**Kick-off memo: dowry casket**

We are adding a brass-bound wooden box to the range: a lockable dowry casket in the South Indian manner. Families give it at a wedding, and it then keeps jewellery and papers for decades. Buyers expect a raised lid, a carrying handle on top, a hasp and a real key lock.

**Volume and cost.** 200 a year, in batches of about twenty. Works cost is to stay under €300, with tooling spread over the first three years.

**Size and mass**
- It stands in a cupboard bay: at most 410 mm wide, 280 mm deep and 260 mm high with the handle down, over every knob and stud.
- Clear room inside the box, below the lid: at least 280 × 180 mm and 75 mm deep.
- At most 4 kg empty.

**Use**
- It carries 4 kg of contents, by the handle alone and with the lid locked. The whole load path must take twice the laden weight.
- The handle needs room for three fingers: 55 mm wide and 30 mm high above whatever lies under it.
- The lid opens with one hand and at most 10 N, and stays open by itself.
- The empty casket must not fall over backwards with the lid open, nor when the lid is let go at its balance point.
- One turn of the key locks or unlocks it, and the key comes out in both states. Knocks must not open it.
- A hard twist of 0.8 N m on the key must do no damage.

**Environment.** Living rooms from dry season to monsoon, 40 to 75 % relative humidity. The wood must not split and the lid must keep shutting.

It mates with no other product. Processes and suppliers are open.

**Design reasoning**

## What the brief means in newtons and millimetres

At the limits, the casket and contents weigh 8 kg. Twice that is 8 × 9.81 × 2 = 157 N, so I design the load path for 200 N. The handle sits over the middle of the lid, so about 100 N goes to the rear hinges and 100 N to the hasp and lock.

Humidity from 40 to 75 % moves the wood's moisture by about 3 points either way. Across the grain, that is roughly 0.6 % of the width.

The open lid hangs behind the box's rear edge, so every gram in the lid counts against stability.

## A lid that is tall but light

| Choice | Taken | Alternative | Why it loses |
|---|---|---|---|
| Lid shape | hipped, four slopes | gable | two upright ends add 2 × 113.5² = 25,800 mm² to 112,700 mm² of roof: 23 % more, all on the lid |
| Pitch | 45° | 55° | the ridge rises 49 mm, to 278 mm overall; the limit is 260 |
| Roof panels | 8 mm | 12 mm | adds about 0.3 kg to the lid and takes the casket to about 3.7 kg |
| Lid stop | two slotted stays | chain | a loose chain can catch jewellery; the stays lie along the end walls |
| Lock | in a raised case on the wall | let into the wall | the works need 9 mm, which leaves 3 mm of a 12 mm wall |
| Floor | three boards | one board | 214 mm between its screws moves 1.3 mm, and each screw hole gives 0.1 mm |

The box is 350 × 226 mm over walls 12 mm thick and 84 mm high. All four slopes have one pitch, so all four hips have the same mitre. The panels meet in glued mitres, pinned by 15 brads and covered by nailed brass. A 13 mm wide rim under the eaves sits wood on wood on the box.

## A floor that can move

The outer boards are screwed to the long walls and, once at each end, to the end walls; the middle board is screwed only to the end walls. Loose tongues are glued into the outer boards and slide in the middle one. From the centre line to the outer screws is 107 mm, which moves 107 × 0.6 % = 0.64 mm. Each joint has a 1 mm gap, which is enough if the floor is fitted at mid-range moisture; fitted at the dry end, each half would swell by 1.28 mm.

## From the hand to the floor

The bail is 7 × 5.5 mm with 2 mm chamfers, the 7 mm lying in the plane of the pull. If 200 N acts at one point in mid-grip, the stress is 100 N × 27 mm / 26 mm³ = 104 MPa. That is close to what cast brass bears without bending, though a hand spreads the load.

Each eye sits astride the ridge and is held from inside by an M3 screw: 100 N / 5.0 mm² = 20 MPa. A block under the ridge gives the screws a flat seat.

At the back, two strap hinges take 50 N each. Their studs go through the wood and are riveted over washers, so the load doesn't rest on nails in 8 mm panels.

At the front, the staple under the hasp bears on the bolt, 6.2 mm from the hasp's back. One leg alone would see 100 N × 6.2 mm / 4.65 mm³ = 133 MPa. The bar that joins the two legs shares this.

## One turn, and no opening by knocks

A spring alone could let a knock shift the bolt. A tumbler therefore drops a stump 1.3 mm into a square notch, with the bolt thrown or withdrawn. The key's bit lifts the tumbler and then pushes the bolt 6 mm. Thrown, the nose stands 2.6 mm beyond the staple; withdrawn, it clears it by 1.2 mm. The bit leaves the bolt's gate 0.4 mm before the bolt meets its stop, so it can't wedge there.

A hollow key turns on a fixed pin, which gives it a bearing without a hole in the wall. A ring-shaped ward stops keys without the right notch.

At 1 N m, the bit bends most at that notch: 1,000 × (1 − 5.75/12) / 4.0 mm³ = 130 MPa. This calls for a steel key.

## Materials and processes for batches of twenty

Three years make 600 caskets, so each €600 of tooling adds €1 to every one. Over a dozen sheet patterns would each need a press die. I therefore laser-cut the sheet and fold it on a press brake. Casting is kept for shapes that sheet can't give cheaply.

Teak would be lighter and cheaper, but the casket holds only about 3 litres of timber. Dense rosewood grips the 6 mm edging pins better.

| Pieces | Material | Process | What it asks of the shape |
|---|---|---|---|
| Walls, floor, roof, rim, ridge block | rosewood | sawn, routed, drilled, oiled | bare glue faces; edges eased under the brass |
| Edging, corner plates, foot straps, hasp strap, lid leaves, stays, rosettes, bead rings | brass C260 sheet, 0.61 to 1.52 mm | laser, folded where needed, polished | one thickness per piece |
| Staple | brass C260, 2.28 mm | cut flat, tenons peened | tenons long enough to peen |
| Back feet | brass C260 sheet, 2.28 mm, half hard | laser, folded once, polished | a bend radius above the sheet's thickness |
| Hinge pins | brass C260 wire | sawn, peened | spare length at the ends |
| Body leaves, hasp, lock case, tumbler, eyes, bail | brass CC754S | lost-wax cast; bores drilled | a parting line |
| Key | cast steel | lost-wax cast, bore drilled | same |
| Buds | brass C360 | turned | round |
| Key pin | mild steel S235 | turned, peened | round |
| Bolt, bridge | mild steel S235 | laser, blackened | flat |
| Lock spring | spring steel, 0.3 mm | laser, formed | one strip |

Bought parts are the nails, studs, rivets, washers, brads and screws. The 25 studs of hinges, hasp, lock and back feet are riveted through the wood. The 14 on corner plates and foot straps are driven.

## Assembly through the open bottom

1. Glue and screw the walls; fit the corner plates. The floor stays off.
2. Glue the roof on a former, pin it, add the rim and nail on the edging, drilling through the brass as fitted.
3. Thread the eyes on the bail, solder on its buds and screw the handle to the ridge.
4. Lay the rear hinges and the back feet on the shut casket.
5. Lock the hasp into the lock and lay both on together, so that they are in line when drilled.
6. Rivet from inside and fit the stays.
7. Screw on the floor, then fit the foot straps.

## Check against the brief

| Target | Verdict |
|---|---|
| 410 × 280 × 260 mm | met: 365 × 269 × 230 mm over studs, hasp knob, back feet and eyes |
| Inside 280 × 180 × 75 mm | met: 317 × 199 × 84 mm between stay screws and rivet ends |
| 4 kg | met: 3.4 kg |
| Twice the laden weight | to be tested; bail and staple are the weakest |
| Finger room 55 × 30 mm | met: 65 mm between the arms at their narrowest, 33 mm over the eyes |
| Lid force 10 N | met by estimate: 1.27 kg × 9.81 × 117/230 = 6.3 N |
| Lid stays open | met: it rests on the stays at 95°, past its balance at about 65° |
| Empty casket stands, lid open | met by estimate: the lid pulls back with 12.5 N × 44 mm = 0.55 N m, the box holds with 20.8 N × 136 mm = 2.8 N m |
| Lid let go at balance | to be tested; estimate 0.21 J against 0.7 J to overturn it |
| One turn, key out in both states | met: 360° moves the bolt its full 6 mm and brings the bit back to the keyhole |
| Safe against knocks | to be tested; the stump blocks the bolt at both ends |
| 0.8 N m on the key | to be tested; 130 MPa in the bit at 1 N m |
| Humidity | floor joints met by the sum above, if fitted at mid-range; the wood between the screws of one board (up to 47 mm) moves 0.28 mm, but two holes give 0.2 mm; the panel from the eave, where the rim studs hold each strap, to the strap's top stud (107 mm) moves 0.64 mm, but the holes of two studs give 0.3 mm. The end-wall screws and the straps' roof studs above the lowest therefore need holes slotted across the grain, which aren't in the model yet; these and the roof mitres are then to be tested |
| Lid keeps shutting | lock stays in line if fitted at mid-range: 48 mm of wall up to the seam moves 0.29 mm, and the staple has 0.5 mm each side of the bolt; whether the rim stays flat is to be tested |
| €300 | not costed; laser cutting instead of press dies serves it, but castings, sheet work and bench hours must be priced before release |

**Why the back feet reach out.** On the foot straps alone, a steady push of about 4.5 N on the open lid's edge would tip the empty casket. A heavier box would help, but would use up the mass limit. Two stiff back feet therefore reach 25 mm further out, which raises the push to (20.8 N × 136 mm − 12.5 N × 44 mm) / 321 mm = 7.1 N, more than the 6.3 N that lifts the lid; this is to be tested on a sample. If the whole laden casket comes down on one foot, the brass sees 78 N × 22 mm / 15 mm³ = 114 MPa, which half-hard sheet bears.

**Weak spots I accept.** The staple has 0.8 mm of play at each side of its slot, so hasp and lock must be drilled in line. The lid closes without a seal.

design.py (build123d, millimetres) builds the pieces and their assembly, and ends with product, the parts list, where each made piece names the folder of its shop programs. Its other words: bodies: what moves as one, the first standing still; joins: how the copies of a body hold; joints: a tree, each at 0 in the pose drawn; after: joints that move first; holds_by: the pair that keeps a setting, or hand, or load; stops: copies that meet at the end of a range; loops: pins that close a linkage; followers: pushed along until they touch; order: each copy with the way it comes from, and how far; show: about six seconds of the product at work; set: formed after fitting; comes_out: pulls right out; along: threaded on before the wire is fixed; pushed: stays until it is moved on; bends: pressed aside as the other moves; carries: the load of its use; yearly: how many are made in a year; spec: the ratings, loads, sizes and flows of such a product; turn: leaves its place by turning; aside: pushed off its place meanwhile. Part 1 of 2:

FILE: design.py
"""Rosewood dowry casket, bound in brass: hipped lid, bail, hasp and warded lock."""
from math import asin, atan, atan2, cos, degrees, hypot, radians, sin, sqrt, tan

from build123d import *


# Body
WIDTH, DEPTH, WALL_H = 350, 226, 84
WALL_T, FLOOR_T, REBATE = 12, 10, 7
MIDDLE_W, MIDDLE_SCREW_Y = 75, 20  # the middle one of three floor boards, which takes the end straps' pins
TONGUE_W, TONGUE_T, GROOVE_W, GROOVE_DEEP, FLOOR_GAP = 8, 2.8, 3, 4, 1  # each tongue is glued in its outer board and slides in the middle one
SCREW_XS, SCREW_Y = (-150, -50, 50, 150), 60  # floor screws
CORNER_SCREW_PITCH = 52  # two screws pin each rebate, under the corner plate
ROUND = 1.5  # eased edges of the wood, and the inside of the brass that wraps them

# Lid: all four slopes have the same pitch
OVERHANG, RIM_H, PITCH, EAVE_EASE, TIP_EASE = 0.5, 11, 45, 0.6, 0.5
ROOF_T, RIM_W, BLOCK_L, BLOCK_H = 8, 13, 80, 12  # a light roof, so that the open lid can't pull the empty casket over
BRAD_ALONG, RIDGE_BRADS, BRAD_SINK = (45, 96, 147), (-51, 0, 51), 0.6  # brads pin the mitres, under the brass

# Brass mounts
EDGING_T, PLATE_T, STRAP_T, LEAF_T = 0.61, 0.91, 1.21, 1.52
SCALLOP, LOBE_W, LOBE_H, NOTCH_W = 12.8, 9.4, 4, 0.4
RIDGE_PINS, RIDGE_ROW = 10, 11.5
HIP_PINS, HIP_ROW, HIP_FIRST, HIP_START, HIP_SHORT, HIP_LAST_ROW = 14, 9.5, 12.5, 5.5, 10.2, 7.3
APEX_H, CLIP_L, CLIP_PIN = 22, 22, 18
CORNER_Z, CORNER_STUD = 46, 41.5
FOOT_X, FOOT_STUD = 94, 34
FOOT_TAIL, FOOT_PIN = 26, (7.5, -12.5)  # the casket stands on the straps' flat tails, whose pins are sunk flush
BACK_FOOT_X, BACK_FOOT_W, BACK_FOOT_TOP, BACK_FOOT_TOE, BACK_FOOT_R, BACK_FOOT_STUDS = 119, 20, 32, 21.3, 3, (15, 26)  # two feet reach out behind, so that a push on the open lid can't tip the casket
STRAP_W, STRAP_STUDS, STRAP_MIDDLE, RIM_STUD = 40, (36, 107), 72.5, -4.8
BEAD_RING, BEADS = 9.6, 16

# Fasteners: shank, length, hole in the wood.
# These holes are drilled at the bench, after gluing, through the mounts as they are fitted.
PIN, SUNK_PIN, STUD = (1.2, 6, 1), (1.2, 8, 0.85), (2.5, 10, 1.8)
FLOOR_SCREW, CORNER_SCREW, STAY_SCREW = (2.5, 25, 1.8), (2.5, 20, 1.8), (3, 10, 2.1)
BRAD, BRAD_PILOT = (1, 15, 0.8), 12
PIN_HOLE, PIN_HEAD_D, PIN_HEAD_H, STUD_HOLE = 1.4, 2.4, 0.9, 2.7
THROUGH_HOLE, ROVE_D, ROVE_T = 2.6, 6, 0.5  # the studs of hinges, hasp, lock and back feet go through, and are riveted over washers inside

# Hinges and hasp
HINGE_PIN, KNUCKLE_BORE, DRILLED_BORE, CURL, END_PLAY, PEEN_D, PEEN_H = 3, 3.2, 3.1, 290, 0.2, 4.4, 1
HASP_DROP, HASP_KNUCKLE = 6, 9.2  # the pin below the seam; the middle knuckle's width
HASP_T, HASP_HEAD_W, HASP_W, HASP_L, HASP_CREASE, DOT_PITCH, HASP_OPEN = 3.5, 27, 13, 56.5, 10, 10, 127
HEEL_H, HEEL_ROOM_D, HEEL_ROOM_DEEP = 3.2, 12.7, 1.3  # a heel meets the strap, so that the hasp can't swing inward; the wall is hollowed for it
KNOB_W, KNOB_R, KNOB_Y, KNOB_Z = 10, 4, -61.5, 12
HINGE_X, HINGE_DROP, HINGE_KNUCKLE, HINGE_RIM_STUD = 55, 2.5, 22, (13.5, -5.5)
BUTT_T, BUTT_R, BUTT_STUDS = 2.5, 3.5, (-16, -42)
LID_OPEN, STAY_W, STAY_HOLE, STAY_PLAY = 95, 9, 3.2, 0.2  # a slotted stay lies along each end wall and stops the lid
STAY_BACK, STAY_DROP = 50, 20  # its pivot on the rim, behind the middle; its screw in the wall, below the seam

# Handle
EYE_X, EYE_D, EYE_W, EYE_RIBS, EYE_BORE, STEM_D = 27, 10, 8.8, 4, 5.7, 6
SADDLE_W, SADDLE_R, EYE_RISE = 8.6, 3.2, 0.1  # each eye sits astride the ridge cap
THREAD, THREAD_PITCH, EYE_HOLE = 3, 0.5, 3.4  # M3 screws from inside hold the eyes
STEM_L, STEM_HOLE, STEM_TAP, EYE_SCREW_L, WASHER_T = 11, 6.35, 7, 20, 0.8
BAIL_D, BAIL_END, BAIL_X, BAIL_TIGHT = 5.5, 19.7, 36, 4
BAIL_W, BAIL_FACET, JOURNAL_D = 7, 2, 5.3
BAIL_REACH, GRIP_X, BAIL_WIDE = 42, 40, 12
BUD_D, BUD_L, BUD_RIM, BUD_TIP, BUD_BOW = 9, 6, 1, 1, 0.5
SOCKET_D, SOCKET_L = 5.5, 2.5  # the buds are soldered on once the eyes are threaded

# Lock, about the middle of its case: x across, y up, z out of the wall
LOCK_X, LOCK_Z = 11.5, 46.5
CASE_BASE, CASE_FACE, CASE_H, FLANGE_T, CASE_T = (81, 73), (58, 50), 11, 1.5, 2
NAIL_PITCH, BOSS_D = (48, 41), 6
KEY_X, KEY_Y, KEYHOLE_D, KEYHOLE_W, KEYHOLE_L = 4, -11, 7.2, 3.6, 12.5
RIVETS, RIVET_D = ((14.5, 2), (24, -11)), 2
RIVET_HOLE, RIVET_GRIP, POST_D = 2.1, 9, 5
BOLT_Y, STAPLE_PITCH, TENON_HEAD = 8, 10.5, 4
STEEL_T, BRIDGE_T, BRIDGE_SIZE, BRIDGE_AT, SLIDE_PLAY = 2.28, 1.52, (37, 34), (9.5, 0), 0.25
BOLT_SEAT, BOLT_LIFT, BOLT_TAIL, GUIDE_X, GUIDE_L, CHEEK = 0.1, 0.3, 6, -7, 4, 2.2
STROKE, OVERRUN, NOSE_H, NOSE_OVER, GATE_RISE = 6, 0.4, 6, 3.7, 10.5  # the bit leaves the gate before the bolt meets its stop
TUMBLER_AT, TUMBLER_T, TUMBLER_TOP, TUMBLER_BOSS, TUMBLER_LIFT = (22, 10.5), 2.4, 12, 7, 9.8  # it blocks the bolt until the bit lifts it
TUMBLER_BORE, STUMP_X, STUMP_W, NOTCH_DEEP = 3.3, 1.5, 2.5, 1.3
STAPLE_LEG, STAPLE_TIP, STAPLE_RAMP, SLOT_PLAY, SLOT_LEAD = 3.5, 0.6, 2.5, 0.8, 0.8
BIT_R, BIT_T, PIPE_D, WARD_R, WARD_W, WARD_H = 12, 2.8, 6.6, 7, 1.5, 2
KEY_PIN_D, KEY_PIN_L, KEY_PIN_EASE, KEY_TENON, KEY_BORE, KEY_BORE_L = 3.5, 6.5, 0.5, 2.5, 3.7, 7.5
SPRING_T, SPRING_W, SPRING_R, SPRING_SET, PEG_D, FULCRUM_D, FULCRUM_OFF, SPRING_X = 0.3, 4.6, 1.2, 6, 3, 2.5, 4.6, 9

# What follows from these
FAR = 1000
UP, DOWN = (Align.CENTER, Align.CENTER, Align.MIN), (Align.CENTER, Align.CENTER, Align.MAX)
FLOOR_Z, BOARD_Y = PLATE_T, MIDDLE_W / 2 + FLOOR_GAP
WALL_Z = FLOOR_Z + FLOOR_T
SEAM_Z = WALL_Z + WALL_H
EAVE_Z, STRIP_H = SEAM_Z + RIM_H, RIM_H - EAVE_EASE
RUN = DEPTH / 2 + OVERHANG
SIN, COS = sin(radians(PITCH)), cos(radians(PITCH))
SLOPE_L, RIDGE_Z, RIDGE_L = RUN / COS, EAVE_Z + RUN * SIN / COS, WIDTH - DEPTH
HIP_L, HIP_LEAN, HIP_FOLD = hypot(RUN, SLOPE_L), degrees(atan(COS)), 2 * degrees(asin(SIN / sqrt(2)))
CROWN_Z = RIDGE_Z - ROUND / COS + ROUND + EDGING_T
BAIL_Z, BLOCK_Z = CROWN_Z + EYE_RISE + EYE_D / 2, RIDGE_Z - ROOF_T / COS - BLOCK_H
BAIL_REST, BAIL_FRONT = (PITCH + degrees(asin(((BAIL_Z - RIDGE_Z) * COS - t - BAIL_D / 2) / reach))  # on the ridge cap, and on the hasp strap
                         for t, reach in ((EDGING_T, RIDGE_ROW + 2 * LOBE_H), (STRAP_T, BAIL_REACH + BAIL_W / 2 - BAIL_FACET)))
HASP_OUT, HINGE_OUT = (OVERHANG + t + KNUCKLE_BORE / 2 for t in (STRAP_T, LEAF_T))
INSIDE = CASE_H - CASE_T
BRIDGE_Z = CASE_H - RIVET_GRIP
BRIDGE_TOP = BRIDGE_Z + BRIDGE_T
BOLT_Z = BRIDGE_TOP + SLIDE_PLAY
TUMBLER_Z, NOTCH_Y = BOLT_Z + STEEL_T + SLIDE_PLAY, BOLT_Y + NOSE_H / 2 - NOTCH_DEEP
GATE_HALF = sqrt(BIT_R**2 - GATE_RISE**2)  # where the bit's circle leaves the bolt
GATE_Y = KEY_Y + GATE_RISE
TOOTH_X = RIVETS[0][0] - POST_D / 2 - STROKE - OVERRUN - KEY_X
KEY_OVER = 180 - degrees(atan2(TOOTH_X - OVERRUN, GATE_RISE) + asin(BIT_T / 2 / hypot(TOOTH_X - OVERRUN, GATE_RISE)))
STAY_IN = RIM_W - OVERHANG + STAY_PLAY + STRAP_T


def outline(points):
    """A face inside points; a third number bows the edge that ends there to its left."""
    with BuildLine() as line:
        for a, b in zip(points[-1:] + points, points):
            SagittaArc(a[:2], b[:2], b[2]) if b[2:] else Line(a[:2], b[:2])
    return Face(line.wire())


def pierce(points, d):
    with Locations(*points):
        Circle(d / 2, mode=Mode.SUBTRACT)


def both(points):
    """Points on both sides of a fold along X."""
    return [(x, side * y) for side in (1, -1) for x, y in points]


class Sheet:
    """A thickness and its bends (y, angle, inner radius), which run along X and follow each other toward -Y."""

    def __init__(self, t, *bends):
        self.t, self.bends, self.legs = t, [], [Location()]
        for bend in bends:
            self.bend(*bend)

    def k(self, r):
        return 0.38 if r <= self.t else 0.43 if r <= 3 * self.t else 0.5

    def half(self, angle, r):
        """Half of the bend allowance."""
        return radians(abs(angle)) * (r + self.k(r) * self.t) / 2

    def bend(self, y, angle, r):
        half, z = self.half(angle, r), self.t + r if angle > 0 else -r
        self.bends.append((y, angle, r))
        self.legs.append(self.legs[-1] * Pos(0, y + half, z) * Rot(-angle, 0, 0) * Pos(0, half - y, -z))
        self.end, self.pivot = y - half, self.legs[-2] * Pos(0, y + half, z)  # where the last bend ends, and its centre

    def then(self, straight, angle, r):
        """A straight leg and one more bend."""
        self.bend(self.end - straight - self.half(angle, r), angle, r)
        return self

    def setback(self):
        _, angle, r = self.bends[0]
        return r * tan(radians(abs(angle) / 2))

    def astride(self):
        """Lays the first bend over an edge along X."""
        return Pos(0, self.setback() - self.half(*self.bends[0][1:]))

    def at(self, points):
        """Where points of the flat lie on the folded piece's outer face."""
        return [self.legs[sum(y < b[0] for b in self.bends)] * Pos(x, y, self.t) for x, y in points]

    def fold(self, flat):
        """The piece: each leg of the flat in its place, and each bend revolved between them."""
        blank, start = plate(flat, self.t), FAR
        with BuildPart() as part:
            for leg, (y, angle, r) in zip(self.legs, self.bends + [(-FAR, 0, 0)]):
                half, z = self.half(angle, r), self.t + r if angle > 0 else -r
                straight = blank.intersect(Solid.make_box(FAR, start - y - half, self.t, Plane((-FAR / 2, y + half, 0))))
                add([leg * solid for solid in straight or []])
                for face in blank.intersect(Face.make_rect(FAR, FAR, Plane.ZX.offset(y))) or []:
                    add(leg * Solid.revolve(Pos(0, half) * face, abs(angle), Axis((0, y + half, z), (-angle, 0, 0))))
                start = y - half
        return part.part


def strap_sheet(t, drop):
    """Over the eave, down the rim, and curled round a pin."""
    sheet = Sheet(t, (0, PITCH - 90, ROUND))
    return sheet.then(RIM_H + drop - sheet.setback(), CURL, KNUCKLE_BORE / 2)


RIDGE, HIP = Sheet(EDGING_T, (0, -2 * PITCH, ROUND)), Sheet(EDGING_T, (0, -HIP_FOLD, ROUND))
CLIP, WRAP = Sheet(EDGING_T, (0, -90, TIP_EASE)), Sheet(PLATE_T, (0, -90, ROUND))
STRAP, LEAF = strap_sheet(STRAP_T, HASP_DROP), strap_sheet(LEAF_T, HINGE_DROP)
BACK_FOOT = Sheet(STEEL_T, (0, 90, BACK_FOOT_R))
SPRING = Sheet(SPRING_T, (0, 90, SPRING_R))
NOSE_CENTRE = SPRING.pivot  # of the first bend, which presses on the tumbler
SPRING.then(1.5, -30, SPRING_R).then(16, -15, SPRING_R).then(6, 270, PEG_D / 2 + 0.1)

# Front, right, back and left: x along the side, y up it, z out of it
HALVES = (WIDTH / 2, DEPTH / 2) * 2
SIDES = [Rot(0, 0, 90 * k) * Pos(0, -HALVES[k - 1]) * Rot(90, 0, 0) for k in range(4)]
RIMS = [side * Pos(0, SEAM_Z, OVERHANG) for side in SIDES]
SLOPES = [rim * Pos(0, RIM_H) * Rot(PITCH - 90, 0, 0) for rim in RIMS]
STRIPS = [rim * Pos(0, STRIP_H / 2) * Rot(0, 0, turn) for rim, turn in zip(RIMS, (0, 0, 0, 180))]
WALLS = [side * Pos(0, WALL_Z) for side in SIDES]
BOARDS = [Rot(0, 0, turn) * Pos(0, 0, FLOOR_Z) * Rot(180, 0, 0) for turn in (0, 180)]
TONGUES = [board * Pos(0, BOARD_Y + GROOVE_DEEP - TONGUE_W / 2, -FLOOR_T / 2) for board in BOARDS]
HIP_LINES = [slope * Pos(half + OVERHANG, 0) * Rot(0, 0, 90 + HIP_LEAN) for slope, half in zip(SLOPES, HALVES)]

# Places of the mounts
RIDGE_AT = SLOPES[0] * Pos(0, SLOPE_L) * Rot(0, 0, 180) * RIDGE.astride()
HIPS = [line * HIP.astride() for line in HIP_LINES]
APEXES = [slope * Pos(0, SLOPE_L, EDGING_T) for slope in SLOPES[1::2]]
CLIPS = [rim * Pos(half + OVERHANG, STRIP_H / 2) * Rot(0, 0, 90) * CLIP.astride() for rim, half in zip(RIMS, HALVES)]
CORNERS = [side * Pos(half, CORNER_Z) * Rot(0, 0, 90) * WRAP.astride() for side, half in zip(SIDES, HALVES)]
FEET = [side * Pos(x, FLOOR_Z) * WRAP.astride() for side, xs in zip(SIDES, ((-FOOT_X, FOOT_X), (0,)) * 2) for x in xs]
BACK_FEET = [SIDES[2] * Pos(x, STEEL_T) * BACK_FOOT.astride() for x in (-BACK_FOOT_X, BACK_FOOT_X)]
STRAP_AT = SLOPES[0] * STRAP.astride()
HASP_AT = SIDES[0] * Pos(0, SEAM_Z - HASP_DROP, HASP_OUT)
LEAVES = [SLOPES[2] * Pos(x, 0) * LEAF.astride() for x in (-HINGE_X, HINGE_X)]
BUTTS = [SIDES[2] * Pos(x, SEAM_Z - HINGE_DROP, HINGE_OUT) for x in (-HINGE_X, HINGE_X)]
LOCK = SIDES[0] * Pos(LOCK_X, LOCK_Z)
KEY_AT = LOCK * Pos(KEY_X, KEY_Y, BRIDGE_TOP)
SPRING_IN_CASE = Plane((SPRING_X, TUMBLER_TOP + SPRING_R + SPRING_T, (BRIDGE_TOP + INSIDE) / 2), x_dir=(0, 0, 1), z_dir=(-1, 1, 0)).location * NOSE_CENTRE.inverse()
SPRING_EYE = tuple((SPRING_IN_CASE * SPRING.pivot).position)[:2]
WALL_STAYS = [side * Pos(0, SEAM_Z - STAY_DROP, -STAY_IN - STAY_PLAY) * Rot(180, 0, 0) for side in SIDES[1::2]]
LID_STAYS = [strip * Pos(STAY_BACK, 0, -OVERHANG - STAY_IN - STAY_PLAY) * Rot(180, 0, 0) for strip in STRIPS[1::2]]
STAY_WAY = WALL_STAYS[0].position - LID_STAYS[0].position
STAY_L = (WALL_STAYS[0].position - BUTTS[0].position - (LID_STAYS[0].position - BUTTS[0].position).rotate(Axis.X, -LID_OPEN)).length
STAYS = [Plane((screw * Pos(0, 0, -STAY_PLAY)).position, STAY_WAY, -Plane(screw).z_dir).location for screw in LID_STAYS]
EYES = [Pos(x, 0, BAIL_Z) for x in (-EYE_X, EYE_X)]

# Holes in the mounts, and the fasteners in them
RIDGE_XS = [SCALLOP * (k - (RIDGE_PINS - 1) / 2) for k in range(RIDGE_PINS)]
HIP_XS = [HIP_FIRST + SCALLOP * k for k in range(HIP_PINS)]
RIDGE_HOLES = both([(x, RIDGE_ROW) for x in RIDGE_XS])
HIP_HOLES = both([(x, HIP_ROW) for x in HIP_XS[:-1]] + [(HIP_XS[-1], HIP_LAST_ROW)])
CLIP_HOLES, CORNER_HOLES = both([(0, CLIP_PIN)]), both([(0, CORNER_STUD)])
FOOT_HOLES = [(side * FOOT_PIN[0], FOOT_PIN[1]) for side in (1, -1)]
BACK_FOOT_HOLES = [(0, y) for y in BACK_FOOT_STUDS]
STRAP_HOLES = [(0, y) for y in STRAP_STUDS]
LEAF_HOLES = STRAP_HOLES + [(0, STRAP_MIDDLE)]
LEAF_RIM_HOLES = [(side * HINGE_RIM_STUD[0], HINGE_RIM_STUD[1]) for side in (1, -1)]
NAIL_HOLES = [(x * NAIL_PITCH[0] / 2, y * NAIL_PITCH[1] / 2) for x in (1, -1) for y in (1, -1)]
BOARD_HOLES = [(x, (DEPTH - WALL_T) / 2) for x in SCREW_XS] + [(side * (WIDTH - WALL_T) / 2, SCREW_Y) for side in (1, -1)]
MIDDLE_HOLES = both([(side * (WIDTH - WALL_T) / 2, MIDDLE_SCREW_Y) for side in (1, -1)])
WALL_HOLES = [(side * (WIDTH - WALL_T) / 2, CORNER_Z - WALL_Z + up * CORNER_SCREW_PITCH / 2) for side in (1, -1) for up in (1, -1)]

LID_PINS = [RIDGE_AT * at for at in RIDGE.at(RIDGE_HOLES)] + [clip * at for clip in CLIPS for at in CLIP.at(CLIP_HOLES)]
for k, hip in enumerate(HIPS):
    under_apex = HIP_HOLES[HIP_PINS - 1 if k % 2 else -1]
    LID_PINS += [hip * at * Pos(0, 0, EDGING_T * (hole == under_apex)) for hole, at in zip(HIP_HOLES, HIP.at(HIP_HOLES))]
FLOOR_PINS = [foot * at for foot in FEET for at in WRAP.at(FOOT_HOLES)]
ROSETTES = [STRAP_AT * at for at in STRAP.at(STRAP_HOLES)]
RINGS = [STRAP_AT * STRAP.at([(0, RIM_STUD)])[0]] + [corner * at for corner in CORNERS for at in WRAP.at(CORNER_HOLES)]
HASP_STUD, *CONE_STUDS = [ring * Pos(0, 0, EDGING_T) for ring in RINGS] + [foot * WRAP.at([(0, FOOT_STUD)])[0] for foot in FEET]
STRAP_RIVETS = [rosette * Pos(0, 0, EDGING_T) for rosette in ROSETTES]
LEAF_RIVETS = [leaf * at for leaf in LEAVES for at in LEAF.at(LEAF_HOLES)]
RIM_RIVETS = [leaf * at for leaf in LEAVES for at in LEAF.at(LEAF_RIM_HOLES)]
BUTT_RIVETS = [butt * Pos(0, y, BUTT_T - HINGE_OUT) for butt in BUTTS for y in BUTT_STUDS]
BACK_FOOT_RIVETS = [foot * at for foot in BACK_FEET for at in BACK_FOOT.at(BACK_FOOT_HOLES)]
LOCK_NAILS = [LOCK * Pos(x, y, CASE_H) for x, y in NAIL_HOLES]
RIVETED = {  # places and grip; those of the lid come first
    "Strap stud": (STRAP_RIVETS, EDGING_T + STRAP_T + ROOF_T), "Hasp stud": ([HASP_STUD], EDGING_T + STRAP_T + RIM_W),
    "Dome stud": (LEAF_RIVETS, LEAF_T + ROOF_T), "Hinge stud": (RIM_RIVETS + BUTT_RIVETS, LEAF_T + RIM_W), "Lock nail": (LOCK_NAILS, CASE_H + WALL_T),
    "Foot stud": (BACK_FOOT_RIVETS, STEEL_T + WALL_T)}
ROVES = [at * Pos(0, 0, -grip) * Rot(180, 0, 0) for places, grip in RIVETED.values() for at in places]
SCREWS = [board * Pos(x, y) for board in BOARDS for x, y in BOARD_HOLES] + [BOARDS[0] * Pos(x, y) for x, y in MIDDLE_HOLES]
CORNER_SCREWS = [wall * Pos(x, y) for wall in WALLS[::2] for x, y in WALL_HOLES]

# Each brad runs on in the middle of the next panel's thickness
BRADS = [slope * Pos(side * RUN, 0) * Rot(0, 0, side * HIP_LEAN) * Pos(-side * ROOF_T / 2 / sin(radians(HIP_FOLD)), y)
         * Rot(0, side * (HIP_FOLD - 90), 0) * Pos(0, 0, -BRAD_SINK) for slope in SLOPES[1::2] for side in (1, -1) for y in BRAD_ALONG]
BRADS += [SLOPES[0] * Pos(x, SLOPE_L - ROOF_T / 2, -BRAD_SINK) for x in RIDGE_BRADS]

DRIVEN = [(LID_PINS, PIN), (FLOOR_PINS, SUNK_PIN), (CONE_STUDS, STUD), (SCREWS, FLOOR_SCREW), (CORNER_SCREWS, CORNER_SCREW),
          (BRADS, (BRAD[0], BRAD_PILOT, BRAD[2])), (WALL_STAYS + LID_STAYS, STAY_SCREW),
          *[(places, (STUD[0], grip + 1, THROUGH_HOLE)) for places, grip in RIVETED.values()]]


def pilots(wood, place):
    """(mouth, diameter, depth) of the hole for each fastener that enters this piece."""
    holes = []
    for places, (_, length, d) in DRIVEN:
        for at in places:
            way_in = -Plane(place.inverse() * at)
            hits = [way_in.to_local_coords(point).Z for point, _ in wood.find_intersection_points(Axis(way_in.origin, way_in.z_dir))]
            if hits and -1 < min(hits) < length - 1:
                holes.append((way_in.offset(min(hits)), d, min(max(hits) + 1, length) - min(hits)))
    return holes


def drilled(wood, place):
    with BuildPart() as part:
        add(wood)
        add([Solid.make_cylinder(d / 2, depth + 1, mouth.offset(-1)) for mouth, d, depth in pilots(wood, place)], mode=Mode.SUBTRACT)
    return part.part


# Wood
def screw_holes(points):
    with Locations(*points):
        CounterSinkHole(STUD_HOLE / 2, FLOOR_SCREW[0] + 0.1, WALL_T, 90)

def long_wall(k):
    with BuildPart() as wall:
        Box(WIDTH, WALL_H, WALL_T, align=(Align.CENTER, Align.MIN, Align.MAX))
        fillet(wall.edges().group_by(Axis.Z)[-1].sort_by(Axis.Y)[1:], ROUND)
        with Locations(*[(side * (WIDTH - WALL_T) / 2, WALL_H / 2, -WALL_T) for side in (1, -1)]):
            Box(WALL_T, WALL_H, REBATE, align=UP, mode=Mode.SUBTRACT)  # for the end walls
        screw_holes(WALL_HOLES)
        if k == 0:
            with BuildSketch(), Locations((0, WALL_H)):
                SlotCenterToCenter(2 * HASP_DROP, HEEL_ROOM_D, rotation=90)
            extrude(amount=-HEEL_ROOM_DEEP, mode=Mode.SUBTRACT)
    return wall.part


def end_wall():
    with BuildPart() as wall:
        Box(DEPTH - 2 * (WALL_T - REBATE), WALL_H, WALL_T, align=(Align.CENTER, Align.MIN, Align.MAX))
        fillet(wall.edges().group_by(Axis.Z)[-1].sort_by(Axis.Y)[-1], ROUND)
    return wall.part


def grooves(*ys):
    with Locations(*[(0, y, -FLOOR_T / 2) for y in ys]):
        Box(WIDTH, 2 * GROOVE_DEEP, GROOVE_W, mode=Mode.SUBTRACT)


def floor_board():
    with BuildPart() as board:
        with Locations((0, BOARD_Y)):
            Box(WIDTH, DEPTH / 2 - BOARD_Y, FLOOR_T, align=(Align.CENTER, Align.MIN, Align.MAX))
        fillet(board.edges().group_by(Axis.Z)[-1].sort_by(Axis.Y)[1:] + board.edges().filter_by(Axis.Z).group_by(Axis.Y)[-1], ROUND)
        grooves(BOARD_Y)
        screw_holes(BOARD_HOLES)
    return board.part


def middle_board():
    with BuildPart() as board:
        Box(WIDTH, MIDDLE_W, FLOOR_T, align=DOWN)
        fillet(board.edges().group_by(Axis.Z)[-1].filter_by(Axis.Y), ROUND)
        grooves(-MIDDLE_W / 2, MIDDLE_W / 2)
        screw_holes(MIDDLE_HOLES)
    return board.part


def rim_strip(k):
    """It is glued under a roof panel and mitred to the next strip; its tips are blunted for the clips."""
    half = HALVES[k] + OVERHANG
    with BuildPart() as strip:
        with BuildSketch(Plane.XZ):
            Polygon((0, 0), (0, -RIM_W), (half - RIM_W, -RIM_W), (half - TIP_EASE, -TIP_EASE), (half - TIP_EASE, 0), align=None)
            mirror(about=Plane.YZ)
        extrude(amount=STRIP_H / 2, both=True)
    return strip.part


def panel_section():
    """Across a roof panel: up the slope from the eave, and out of its face. It is bevelled for the ridge and for the rim."""
    foot = EAVE_EASE * COS
    return [(EAVE_EASE, 0), (SLOPE_L, 0), (SLOPE_L - ROOF_T * SIN / COS, -ROOF_T), (-EAVE_EASE * SIN + (ROOF_T - foot) * COS / SIN, -ROOF_T),
            (-EAVE_EASE * SIN, -foot)]


def roof_panel(k):
    half = HALVES[k] + OVERHANG
    with BuildPart() as roof:  # the four slopes, with ridge and hips eased
        with BuildSketch(Plane.YZ):
            Polygon((-2 * RUN, 2 * EAVE_Z - RIDGE_Z), (2 * RUN, 2 * EAVE_Z - RIDGE_Z), (0, RIDGE_Z), align=None)
        extrude(amount=WIDTH, both=True)
        for slope in SLOPES[1::2]:
            split(bisect_by=Plane(slope), keep=Keep.BOTTOM)
        fillet(roof.edges().filter_by_position(Axis.Z, SEAM_Z, FAR), ROUND)
    with BuildPart() as panel:
        with BuildSketch(Plane.YZ):
            add(outline(panel_section()))
        extrude(amount=half, both=True)
        for side in (1, -1):
            split(bisect_by=Plane((side * half, 0, 0), z_dir=(side, COS, -SIN)), keep=Keep.BOTTOM)
        add(SLOPES[k].inverse() * roof.part, mode=Mode.INTERSECT)
        if k % 2 == 0:  # half of each hole for the eyes
            with Locations(*[SLOPES[k].inverse() * eye for eye in EYES]):
                Cylinder(STEM_HOLE / 2, BAIL_Z - BLOCK_Z, align=DOWN, mode=Mode.SUBTRACT)
    return panel.part


def make_front_wall():
    return drilled(long_wall(0), WALLS[0])


def make_back_wall():
    return drilled(long_wall(2), WALLS[2])


def make_end_wall():
    return drilled(end_wall(), WALLS[1])


def make_floor_board():
    return drilled(floor_board(), BOARDS[0])


def make_middle_board():
    return drilled(middle_board(), BOARDS[0])


def make_floor_tongue():
    with BuildPart() as tongue:
        Box(WIDTH, TONGUE_W, TONGUE_T)
    return tongue.part


def make_front_panel():
    return drilled(roof_panel(0), SLOPES[0])


def make_back_panel():
    return drilled(roof_panel(2), SLOPES[2])


def make_end_panel():
    return drilled(roof_panel(1), SLOPES[1])


def make_front_rim():
    return drilled(rim_strip(0), STRIPS[0])


def make_back_rim():
    return drilled(rim_strip(2), STRIPS[2])


def make_end_rim():
    return drilled(rim_strip(1), STRIPS[1])


BLOCK_SECTION = [(side * (BLOCK_H - z) * COS / SIN, z) for side, z in ((1, 0), (1, BLOCK_H - 2), (-1, BLOCK_H - 2), (-1, 0))]


def make_ridge_block():  # a flat seat for the eyes' washers
    with BuildPart() as block:
        with BuildSketch(Plane.YZ):
            add(outline(BLOCK_SECTION))
        extrude(amount=BLOCK_L / 2, both=True)
        with Locations((-EYE_X, 0), (EYE_X, 0)):
            Hole(EYE_HOLE / 2)
    return block.part


# Sheet brass: each flat, then its folds
def scallops(xs, row):
    """A round lobe at each pin and a dart between two lobes, toward +X."""
    root, points = row + 0.7, []
    for x in xs:
        points += [(x - SCALLOP / 2, root + LOBE_H), (x - LOBE_W / 2 - NOTCH_W, root), (x - LOBE_W / 2, root),
                   (x + LOBE_W / 2, root, LOBE_H), (x + LOBE_W / 2 + NOTCH_W, root)]
    return points[2:-1]


def flat_ridge_cap():
    fold, end = RIDGE.half(2 * PITCH, ROUND), RIDGE_L / 2
    edge = scallops(RIDGE_XS, RIDGE_ROW)
    hip_end = (end + HIP_SHORT * RUN / HIP_L - 0.6, HIP_SHORT * SLOPE_L / HIP_L - 0.2)
    with BuildSketch() as flat:
        add(outline([(-end - 0.4, 0), (-end - 0.4, fold), (-hip_end[0], hip_end[1]), (0.3 - end, edge[0][1]), *edge[1:-1],
                     (end - 0.3, *edge[-1][1:]), hip_end, (end + 0.4, fold), (end + 0.4, 0)]))
        mirror(about=Plane.XZ)
        pierce(RIDGE_HOLES, PIN_HOLE)
        with Locations((-EYE_X, 0), (EYE_X, 0)):
            SlotOverall(STEM_HOLE / COS, STEM_HOLE, rotation=90, mode=Mode.SUBTRACT)
    return flat.sketch


def flat_hip_strip():
    top, wide = HIP_L - HIP_SHORT, 2 * HIP_ROW
    with BuildSketch() as flat:
        edge = scallops(HIP_XS, HIP_ROW)
        add(outline([(HIP_START, 0), (HIP_START, edge[0][1]), *edge, (top, edge[0][1]), (top, 0)]))
        # trimmed to the eave and to the next strip, which it meets without a lap
        add(outline([(EAVE_EASE * 2, 0), (EAVE_EASE * 2 + wide * COS, wide), (HIP_L - 0.2 - wide / COS, wide), (HIP_L - 0.2, 0)]), mode=Mode.INTERSECT)
        mirror(about=Plane.XZ)
        pierce(HIP_HOLES, PIN_HOLE)
    return flat.sketch


def flat_apex_cap():
    hole = (APEXES[0].inverse() * HIPS[1] * HIP.at(HIP_HOLES)[HIP_PINS - 1]).position
    with BuildSketch() as flat:
        Polygon((0, 0), (-APEX_H * COS, -APEX_H), (APEX_H * COS, -APEX_H), align=None)
        fillet(flat.vertices(), 1)
        pierce([(hole.X, hole.Y), (-hole.X, hole.Y)], PIN_HOLE)
    return flat.sketch


def flat_rim_clip():
    with BuildSketch() as flat:
        RectangleRounded(STRIP_H - 0.2, 2 * CLIP_L, 0.8)
        pierce(CLIP_HOLES, PIN_HOLE)
    return flat.sketch


def flat_corner_plate():
    with BuildSketch() as flat:
        add(outline([(0, 0), (0, 53), (5.5, 48, -0.5), (7.5, 38.5, 2.2), (14.5, 40.5), (13, 37.5), (17, 37), (13, 33.5), (23, 27, 3),
                     (27.5, 28.5), (26, 25), (30, 15, 2.8), (33.5, 13.5), (30.5, 11.5), (35, 2.5, 1), (35, 0)]))
        add(outline([(8, 17), (13.5, 25, -0.7), (19.5, 21, 4), (16, 14.5, 4.4), (8.5, 16.4, -0.5)]), mode=Mode.SUBTRACT)  # heart
        mirror(about=Plane.YZ)
        mirror(about=Plane.XZ)
        pierce(CORNER_HOLES, STUD_HOLE)
    return flat.sketch


def flat_bottom_strap():
    with BuildSketch() as flat:
        add(outline([(0, 45), (3, 39.5, -0.6), (9.5, 33, 1.2), (6, 28.7, 1), (10.3, 27.3), (6, 25.5), (5.5, 19.5, 4), (5, 17, -0.5),
                     (9.7, 7.5, 0.4), (8, 3.4, 0.7), (10.5, 2.2), (10.5, 10 - FOOT_TAIL), (0, -FOOT_TAIL, 1.5)]))
        mirror(about=Plane.YZ)
        pierce([(0, FOOT_STUD)], STUD_HOLE)
        pierce(FOOT_HOLES, PIN_HOLE)
    return flat.sketch


def flat_back_foot():
    with BuildSketch() as flat:
        with Locations((0, (BACK_FOOT_TOP - BACK_FOOT_TOE) / 2)):
            RectangleRounded(BACK_FOOT_W, BACK_FOOT_TOP + BACK_FOOT_TOE, 3)
        pierce(BACK_FOOT_HOLES, STUD_HOLE)
    return flat.sketch


def leaf_pattern(sheet, shoulder):
    """The right half of the pierced strap, down to its shoulder; y is 0 at the eave."""
    spray = outline([(0, 0), (0, 25.5), (8, 25.5), (10, 23.7), (7, 23.3), (6, 17.5, -1.3), (9, 13), (12.5, 19, -0.6), (12.3, 21.8), (14, 21),
                     (21, 30, 0.9), (20, 21.5, -0.5), (15.5, 12, 2.6), (21, 10.3), (15.5, 8.5), (17, 0, 3)])
    add([Pos(0, STRAP_MIDDLE) * spray, Pos(0, STRAP_MIDDLE) * spray.mirror(Plane.XZ), Pos(0, -0.5) * spray])
    add(outline([(0, 135), (2, 131.5), (2.2, 124), (7, 118.5, -0.6), (15.3, 107, 1.8), (8, 97.5, 2.2), (0, 97.5)]))  # onion
    add(outline([(0, 47.5), (8, 47.5), (8, 24.5, 8.4), (0, 24.5)]))  # roundel
    add(outline([(0, 8), (15.5, 8), (17.5, -3.5, 3.6), (STRAP_W / 2, -5.5), (STRAP_W / 2, shoulder), (0, shoulder)]))  # foot
    add(Pos(0, STRAP_MIDDLE) * kidney(), mode=Mode.SUBTRACT)


def kidney():
    return outline([(5.2, 3), (12, 2.5, 3.3), (10.5, 0, 0.4), (12, -2.5, 0.4), (5.2, -3, 3.3)])


def curl_start(sheet):
    return sheet.end + 2 * sheet.half(CURL, KNUCKLE_BORE / 2)


def flat_hasp_strap():
    with BuildSketch() as flat:
        leaf_pattern(STRAP, STRAP.end)
        add(Pos(1, -3.2) * kidney(), mode=Mode.SUBTRACT)
        mirror(about=Plane.YZ)
        with Locations((0, curl_start(STRAP) + HEEL_H)):
            Rectangle(HASP_KNUCKLE + 2 * END_PLAY, STRAP_W, align=(Align.CENTER, Align.MAX), mode=Mode.SUBTRACT)
        pierce(STRAP_HOLES + [(0, RIM_STUD)], STUD_HOLE)
    return flat.sketch


def flat_lid_leaf():
    with BuildSketch() as flat:
        leaf_pattern(LEAF, curl_start(LEAF) + BUTT_R)
        mirror(about=Plane.YZ)
        with Locations((0, LEAF.end)):
            Rectangle(HINGE_KNUCKLE, -LEAF.end, align=(Align.CENTER, Align.MIN))
        pierce(LEAF_HOLES + LEAF_RIM_HOLES, STUD_HOLE)
    return flat.sketch


def flat_rosette():
    with BuildSketch() as flat:
        with PolarLocations(0, 4):
            add(outline([(0, 0), (4, 4), (3.7, 2.5), (7.4, 0, 0.8), (3.7, -2.5, 0.8), (4, -4)]))
        pierce([(0, 0)], STUD_HOLE)
    return flat.sketch


def flat_bead_ring():
    with BuildSketch() as flat:
        rim = [Vector(BEAD_RING / 2, 0).rotate(Axis.Z, -360 / BEADS * k) for k in range(BEADS)]
        add(outline([(p.X, p.Y, 0.5) for p in rim]))
        pierce([(0, 0)], STUD_HOLE)
    return flat.sketch


def flat_stay():  # the slot's far end meets the wall's screw when the lid is open
    near, far = STAY_WAY.length - STAY_HOLE, STAY_L - (STAY_HOLE - STAY_SCREW[0]) / 2
    with BuildSketch() as flat:
        SlotCenterPoint((far / 2, 0), (far, 0), STAY_W)
        SlotCenterPoint(((near + far) / 2, 0), (far, 0), STAY_HOLE, mode=Mode.SUBTRACT)
        pierce([(0, 0)], STAY_HOLE)
    return flat.sketch


def plate(flat, t):
    with BuildPart() as part:
        extrude(flat, t, dir=(0, 0, 1))
    return part.part


def make_ridge_cap():
    return RIDGE.fold(flat_ridge_cap())


def make_hip_strip():
    return HIP.fold(flat_hip_strip())


def make_apex_cap():
    return plate(flat_apex_cap(), EDGING_T)


def make_rim_clip():
    return CLIP.fold(flat_rim_clip())


def make_corner_plate():
    return WRAP.fold(flat_corner_plate())


def make_bottom_strap():
    with BuildPart() as strap:
        add(WRAP.fold(flat_bottom_strap()))
        with Locations(*WRAP.at(FOOT_HOLES)):
            CounterSinkHole(PIN_HOLE / 2, PIN_HEAD_D / 2, PLATE_T, 90)
    return strap.part


def make_back_foot():
    return BACK_FOOT.fold(flat_back_foot())


def make_hasp_strap():
    return STRAP.fold(flat_hasp_strap())


def make_lid_leaf():
    return LEAF.fold(flat_lid_leaf())


def make_stay():
    return plate(flat_stay(), STRAP_T)


def make_rosette():
    return plate(flat_rosette(), EDGING_T)


def make_bead_ring():
    return plate(flat_bead_ring(), EDGING_T)


# Hinges and hasp: x along the pin, y up, z out of the wall
def turned(points):
    """A round piece from its (radius, z) outline."""
    with BuildPart() as part:
        with BuildSketch(Plane.XZ):
            add(outline(points))
        revolve(axis=Axis.Z)
    return part.part


def make_hinge_pin():  # peened at both ends
    end, r = STRAP_W / 2, HINGE_PIN / 2
    return turned([(0, end + PEEN_H), (r, end + PEEN_H), (PEEN_D / 2, end, 0.2), (r, end), (r, -end), (PEEN_D / 2, -end),
                   (r, -end - PEEN_H, 0.2), (0, -end - PEEN_H)])


def make_body_leaf():
    back, face = -HINGE_OUT, BUTT_T - HINGE_OUT
    with BuildPart() as leaf:
        with BuildSketch(Plane.XY.offset(back)):
            add(outline([(0, -BUTT_R), (STRAP_W / 2, -BUTT_R), (STRAP_W / 2, -16), (6, -32, 3), (9.5, -42, 1.2), (3, -50, 1.2), (0, -56, -0.6)]))
            mirror(about=Plane.YZ)
            pierce([(0, y) for y in BUTT_STUDS], STUD_HOLE)
        extrude(amount=BUTT_T)
        with BuildSketch(Plane.YZ.offset(STRAP_W / 2)):
            Circle(BUTT_R)
            add(outline([(-3 * BUTT_R, back), (-3 * BUTT_R, face), (0, BUTT_R / 2), (0, -BUTT_R), (-BUTT_R, back)]))
            Circle(DRILLED_BORE / 2, mode=Mode.SUBTRACT)
        knuckle = extrude(amount=(HINGE_KNUCKLE - STRAP_W) / 2 + END_PLAY)
        mirror(knuckle, about=Plane.YZ)
    return leaf.part


HASP_BACK = CASE_H - HASP_OUT + 0.1
HASP_FRONT = HASP_BACK + HASP_T
HASP_UNDERSIDE = [(0, -1), (-10.8, 2.7), (-17, HASP_BACK), (-HASP_L, HASP_BACK)]
STAPLE_Y = LOCK_Z + BOLT_Y - SEAM_Z + HASP_DROP

def make_hasp():
    knuckle, neck, knob = STRAP_T + KNUCKLE_BORE / 2, HASP_UNDERSIDE[2][0], KNOB_W / 2
    with BuildPart() as hasp:
        with BuildSketch(Plane.YZ):  # it follows the case, and turns out into the knob
            Circle(knuckle)
            add(outline([(0, -knuckle + 0.1), (HEEL_H, -knuckle + 0.1), (HEEL_H, 0), (knuckle * COS, knuckle * SIN)]))  # heel
            add(outline([*HASP_UNDERSIDE, (KNOB_Y, KNOB_Z - 2), (KNOB_Y, KNOB_Z + 2), (-HASP_L, HASP_FRONT, 1.1),
                         (neck + 1, HASP_FRONT), (-HASP_CREASE, 5.4), (0, 2.4)]))
        extrude(amount=HASP_HEAD_W / 2, both=True)
        with BuildSketch() as front:
            add(outline([(0, HEEL_H), (HASP_KNUCKLE / 2, HEEL_H), (HASP_KNUCKLE / 2, -knuckle - 0.3), (HASP_HEAD_W / 2, -knuckle - 0.3),
                         (HASP_HEAD_W / 2, -HASP_CREASE), (HASP_W / 2, neck, 1.8), (HASP_W / 2, -HASP_L), (knob - 0.6, -HASP_L),
                         (knob - 0.6, KNOB_Y - KNOB_R), (0, KNOB_Y - KNOB_R)]))
            mirror(about=Plane.YZ)
        extrude(front.sketch, FAR, both=True, mode=Mode.INTERSECT)
        with Locations(Pos(0, KNOB_Y, KNOB_Z) * Rot(0, 90, 0)):
            add(turned([(0, knob), (KNOB_R - 1.6, knob), (KNOB_R - 1.6, -knob, 1.6), (0, -knob)]))
        with Locations(*[Pos(side * HASP_W / 2, (neck - HASP_L) / 2, HASP_FRONT) * Rot(0, 45, 0) for side in (1, -1)]):
            Box(1.7, 30, 1.7, mode=Mode.SUBTRACT)  # stopped chamfers
        with GridLocations(DOT_PITCH, 0, 3, 1), Locations((0, -HASP_CREASE / 2, 4.7)):
            Sphere(1.5, mode=Mode.SUBTRACT)  # three dots
        with Locations(*[(0, STAPLE_Y + side * STAPLE_PITCH / 2) for side in (1, -1)]):
            Box(STEEL_T + 0.3, STEEL_T + 0.3, FAR, mode=Mode.SUBTRACT)
        Cylinder(DRILLED_BORE / 2, HASP_HEAD_W, rotation=(0, 90, 0), mode=Mode.SUBTRACT)
    return hasp.part


def flat_staple(tenon):  # x along the hasp, y out of the wall
    deep, outer, inner = HASP_BACK + HASP_OUT, (STAPLE_PITCH + STAPLE_LEG) / 2, (STAPLE_PITCH - STAPLE_LEG) / 2
    with BuildSketch() as flat:
        Rectangle(2 * outer, deep - STAPLE_TIP, align=(Align.CENTER, Align.MAX))
        chamfer(flat.vertices().group_by(Axis.Y)[0], STAPLE_RAMP)  # it rides up the case as the lid shuts
        Rectangle(2 * inner, deep - BOLT_Z + 0.4, align=(Align.CENTER, Align.MAX), mode=Mode.SUBTRACT)
        with GridLocations(STAPLE_PITCH, 0, 2, 1):
            Rectangle(STEEL_T, tenon, align=(Align.CENTER, Align.MIN))
    return flat.sketch


def make_staple():
    head = turned([(0, 0), (0, 0.9), (TENON_HEAD / 2, 0, 0.25)])
    with BuildPart() as staple:
        extrude(flat_staple(HASP_T), STEEL_T / 2, both=True)
        with Locations(*[Pos(side * STAPLE_PITCH / 2, HASP_T) * Rot(-90, 0, 0) for side in (1, -1)]):
            add(head)  # tenons, peened
    return staple.part


# Lock
def frustum(inset, low, high):
    """The case's sloping sides, drawn in by inset, between two heights."""
    with BuildPart() as part:
        for z in (low, high):
            share = (z - FLANGE_T) / (CASE_H - FLANGE_T)
            with BuildSketch(Plane.XY.offset(z)):
                Rectangle(*[base + (face - base) * share - 2 * inset for base, face in zip(CASE_BASE, CASE_FACE)])
        loft()
    return part.part

def make_lock_case():
    fulcrum = (SPRING_EYE[0] + FULCRUM_OFF, SPRING_EYE[1] + (FULCRUM_D - PEG_D) / 2 - 0.1)
    slot = (STEEL_T + 2 * SLOT_PLAY, STAPLE_PITCH + STAPLE_LEG + 2 * SLOT_PLAY + 0.4)
    way_y, way_h = BOLT_Y + (BOLT_LIFT - BOLT_SEAT) / 2, NOSE_H + BOLT_SEAT + BOLT_LIFT
    with BuildPart() as case:
        with BuildSketch():
            add(outline([(0, 0), (0, 38), (21.5, 37.6), (26, 37.6, 1.7), (28, 37.4), (41, 39.3, 1.2), (44, 39.5), (41.8, 26, 1.8),
                         (41.8, 21, 1.7), (41.6, 2.5, 1.6), (43.3, 0)]))
            mirror(about=Plane.YZ)
            mirror(about=Plane.XZ)
        extrude(amount=FLANGE_T)
        add(frustum(0, FLANGE_T, CASE_H))
        add(frustum(1.5 * CASE_T, 0, INSIDE), mode=Mode.SUBTRACT)
        with Locations(*NAIL_HOLES):
            Cylinder(BOSS_D / 2, INSIDE, align=UP)
        with BuildSketch(Plane.XY.offset(BRIDGE_TOP)):  # bolt guides, rivet posts and the spring's pegs
            with Locations(*[(x, BOLT_Y + 0.5) for x in (GUIDE_X, RIVETS[0][0])]):
                Rectangle(GUIDE_L, NOSE_H + 2 * CHEEK)
            with Locations(*RIVETS):
                Circle(POST_D / 2)
            with Locations(SPRING_EYE):
                Circle(PEG_D / 2)
            with Locations(fulcrum):
                Circle(FULCRUM_D / 2)
        extrude(amount=INSIDE - BRIDGE_TOP)
        for x, high in ((GUIDE_X, TUMBLER_Z), (RIVETS[0][0], INSIDE)):  # the tumbler's arm passes the right guide too
            with Locations((x, way_y)):
                Box(GUIDE_L, way_h, high, align=UP, mode=Mode.SUBTRACT)
        with BuildSketch(Plane.XY.offset(TUMBLER_Z)):  # a bearer for the bolt's nose, and the tumbler's peg
            with Locations((-NOSE_OVER - LOCK_X, BOLT_Y)):
                Rectangle(2, NOSE_H)
            with Locations(TUMBLER_AT):
                Circle(PEG_D / 2)
        extrude(amount=INSIDE - TUMBLER_Z)
        with BuildSketch(Plane.XY.offset(INSIDE)), Locations((KEY_X, KEY_Y)):  # ward
            Circle(WARD_R + WARD_W / 2)
            Circle(WARD_R - WARD_W / 2, mode=Mode.SUBTRACT)
        extrude(amount=-WARD_H)
        fillet(case.edges().filter_by_position(Axis.Z, INSIDE - 0.1, INSIDE + 0.1), 0.5)
        with BuildSketch(Plane.XY.offset(CASE_H)):
            with Locations((KEY_X, KEY_Y)):
                Circle(KEYHOLE_D / 2)
                Rectangle(KEYHOLE_W, KEYHOLE_L, align=(Align.CENTER, Align.MAX))
            with Locations((-LOCK_X, BOLT_Y + 0.2)):
                Rectangle(*slot)
        extrude(amount=-CASE_T - WARD_H, mode=Mode.SUBTRACT)
        with BuildSketch(Plane.XY.offset(CASE_H)), Locations((-LOCK_X, BOLT_Y + 0.2)):
            Rectangle(*[size + 2 * SLOT_LEAD for size in slot])  # lead-in for the staple
        extrude(amount=-SLOT_LEAD, taper=45, mode=Mode.SUBTRACT)
        with Locations(*NAIL_HOLES):
            Hole(STUD_HOLE / 2)
        with Locations(*RIVETS):
            Hole(RIVET_HOLE / 2)
    return case.part


def flat_bolt():  # thrown
    tip, low, top = -LOCK_X - NOSE_OVER, BOLT_Y - NOSE_H / 2, BOLT_Y + NOSE_H / 2
    shoulder, tail = KEY_X - TOOTH_X - STROKE, RIVETS[0][0] + POST_D / 2 + BOLT_TAIL
    with BuildSketch() as flat:
        Polygon((tip, low + 1), (tip + 1.5, low), (shoulder, low), (shoulder, GATE_Y), (tail, GATE_Y), (tail, top),
                (tip + 1.5, top), (tip, top - 1), align=None)
        with Locations((KEY_X - GATE_HALF, GATE_Y)):  # the key's gate
            Rectangle(2 * GATE_HALF - STROKE, BIT_R + 1 - GATE_RISE, align=Align.MIN, mode=Mode.SUBTRACT)
        with Locations((KEY_X + TOOTH_X, GATE_Y)):  # the post's notch, which stops the bolt
            Rectangle(POST_D + STROKE + 2 * OVERRUN, low - GATE_Y, align=Align.MIN, mode=Mode.SUBTRACT)
        with Locations((STUMP_X, top), (STUMP_X - STROKE, top)):  # square notches for the tumbler's stump
            Rectangle(STUMP_W + 2 * OVERRUN, 2 * NOTCH_DEEP, mode=Mode.SUBTRACT)
    return flat.sketch


def make_tumbler():
    left = STUMP_X - STUMP_W / 2
    with BuildPart() as tumbler:
        with BuildSketch():  # its lower edge is the belly, which the bit lifts
            Polygon((-3.6, -1.6), (11.3, -1), (11.3, 5.4), (19, 5.4), (TUMBLER_AT[0] + 2, 7.7), TUMBLER_AT, (17.5, 9.3), (11, 9.3),
                    (11, TUMBLER_TOP), (left, TUMBLER_TOP), (left, 5.4), align=None)
            with Locations(TUMBLER_AT):
                Circle(TUMBLER_BOSS / 2)
            pierce([TUMBLER_AT], TUMBLER_BORE)
        extrude(amount=TUMBLER_T)
        with Locations((left, NOTCH_Y)):  # stump
            Box(STUMP_W, TUMBLER_TOP - NOTCH_Y, TUMBLER_Z - BOLT_Z, align=(Align.MIN, Align.MIN, Align.MAX))
    return tumbler.part


def flat_bridge():
    with BuildSketch() as flat:
        with Locations(BRIDGE_AT):
            RectangleRounded(*BRIDGE_SIZE, 3)
        SlotCenterPoint((GUIDE_X - 2, SPRING_EYE[1] - 1.5), SPRING_EYE, SPRING_W)  # an ear keeps the spring on its peg
        pierce(RIVETS, RIVET_HOLE)
        pierce([(KEY_X, KEY_Y)], KEY_TENON + 0.1)
    return flat.sketch


def flat_lock_spring():
    with BuildSketch() as flat, Locations((0, SPRING.end - 0.5)):
        Rectangle(SPRING_W, 3.5 - SPRING.end, align=(Align.CENTER, Align.MIN))
    return flat.sketch


def make_bolt():
    return plate(flat_bolt(), STEEL_T)


def make_bridge():
    return plate(flat_bridge(), BRIDGE_T)


def make_lock_spring():
    return SPRING.fold(flat_lock_spring())


def make_key_pin():  # its tenon is peened behind the bridge
    r, tenon = KEY_PIN_D / 2, KEY_TENON / 2
    return turned([(0, KEY_PIN_L), (r - KEY_PIN_EASE, KEY_PIN_L), (r, KEY_PIN_L - KEY_PIN_EASE), (r, 0), (tenon, 0), (tenon, -BRIDGE_T), (r, -BRIDGE_T),
                   (tenon, -BRIDGE_T - 0.7), (0, -BRIDGE_T - 0.7)])


def make_key():
    r, bit = PIPE_D / 2, INSIDE - BRIDGE_TOP - 0.4
    with BuildPart() as key:
        add(turned([(0, 0), (0, 20), (2.3, 20), (2.6, 16), (r, 13, 1.1), (r, 0)]))
        with Locations((0, 0, 26)):
            Torus(7, 1.8, rotation=(0, 90, 0))
        with BuildSketch():
            Rectangle(BIT_T, BIT_R, align=(Align.CENTER, Align.MAX))
            Circle(BIT_R, mode=Mode.INTERSECT)
        extrude(amount=bit)
        with Locations((0, -WARD_R, bit - WARD_H)):
            Box(BIT_T, WARD_W + 1, WARD_H, align=UP, mode=Mode.SUBTRACT)
        Cylinder(KEY_BORE / 2, KEY_BORE_L, align=UP, mode=Mode.SUBTRACT)
    return key.part


# Handle
STEM_Z = -EYE_D / 2 - EYE_RISE - STEM_L


def eye_casting():
    rib, root, ridge = EYE_W / EYE_RIBS, EYE_D / 2 - 0.6, RIDGE_Z + EDGING_T / COS - BAIL_Z
    with BuildPart() as eye:
        with BuildSketch():  # saddle
            RectangleRounded(SADDLE_W, SADDLE_W, SADDLE_R)
        extrude(amount=STEM_Z)
        with BuildSketch(Plane.YZ) as cap:
            Polygon((0, ridge), *[(side * 2 * STEM_L * COS, ridge - 2 * STEM_L * SIN) for side in (-1, 1)], align=None)
            fillet(cap.vertices().sort_by(Axis.Y)[-1], ROUND + EDGING_T)
        extrude(amount=SADDLE_W, both=True, mode=Mode.SUBTRACT)
        with BuildSketch():
            add(outline([(EYE_W / 2, 0), (-EYE_W / 2, 0), (-EYE_W / 2, root)] + [(rib * (k + 1) - EYE_W / 2, root, 0.6) for k in range(EYE_RIBS)]))
        revolve(axis=Axis.X)
        Cylinder(STEM_D / 2, -STEM_Z, align=DOWN)
    return eye.part


def make_handle_eye():
    with BuildPart() as eye:
        add(eye_casting())
        Cylinder(EYE_BORE / 2, EYE_W, rotation=(0, 90, 0), mode=Mode.SUBTRACT)
        with Locations((0, 0, STEM_Z)):
            Cylinder(THREAD / 2, STEM_TAP, align=UP, mode=Mode.SUBTRACT)  # M3
    return eye.part


def make_bail():  # a faceted bow, whose shoulders stand outside the eyes, on two round journals
    shoulder = EYE_X + EYE_W / 2 + 2 * END_PLAY
    corners = [(shoulder, 0), (BAIL_X, 0), (GRIP_X, BAIL_REACH), (-GRIP_X, BAIL_REACH), (-BAIL_X, 0), (-shoulder, 0)]
    with BuildPart() as bail:
        with BuildLine() as path:
            FilletPolyline(corners, radius=(BAIL_TIGHT, BAIL_WIDE, BAIL_WIDE, BAIL_TIGHT))
        with BuildSketch(Plane.YZ.offset(shoulder)) as section:
            Rectangle(BAIL_W, BAIL_D)
            chamfer(section.vertices(), BAIL_FACET)
        sweep(path=path.line)
        with GridLocations(shoulder + BAIL_END, 0, 2, 1):
            Cylinder(JOURNAL_D / 2, shoulder - BAIL_END, rotation=(0, 90, 0))
    return bail.part


def make_bud():
    r, socket = BUD_D / 2, SOCKET_D / 2
    return turned([(0, BUD_L), (BUD_TIP / 2, BUD_L), (r, BUD_RIM, BUD_BOW), (r, 0), (socket, 0), (socket, SOCKET_L), (0, SOCKET_L)])


# Bought
CONE_HEAD, DOME_HEAD = [(0, 6), (0.6, 5.8), (3.6, 1, 0.4), (3.6, 0)], [(0, 4.6), (0.9, 3.8, 0.15), (4, 0, 0.9)]


def nail(size, head):
    r, length = size[0] / 2, size[1]
    return turned([*head, (r, 2 - length), (0.1, -length), (0, -length)])


def countersunk(d):
    return [(0, 0), (d, 0), (d / 2, -d / 2)]


def riveted(piece, head):
    """A stud whose end is peened over a washer."""
    r, end = STUD[0] / 2, -RIVETED[piece][1] - ROVE_T
    return turned([*head, (r, 0), (r, end), (PEEN_D / 2, end), (0, end - PEEN_H, 0.25)])


def make_pin():
    return nail(PIN, [(0, PIN_HEAD_H), (PIN_HEAD_D / 2, 0, 0.25), (PIN[0] / 2, 0)])


def make_sunk_pin():
    return nail(SUNK_PIN, countersunk(SUNK_PIN[0]))
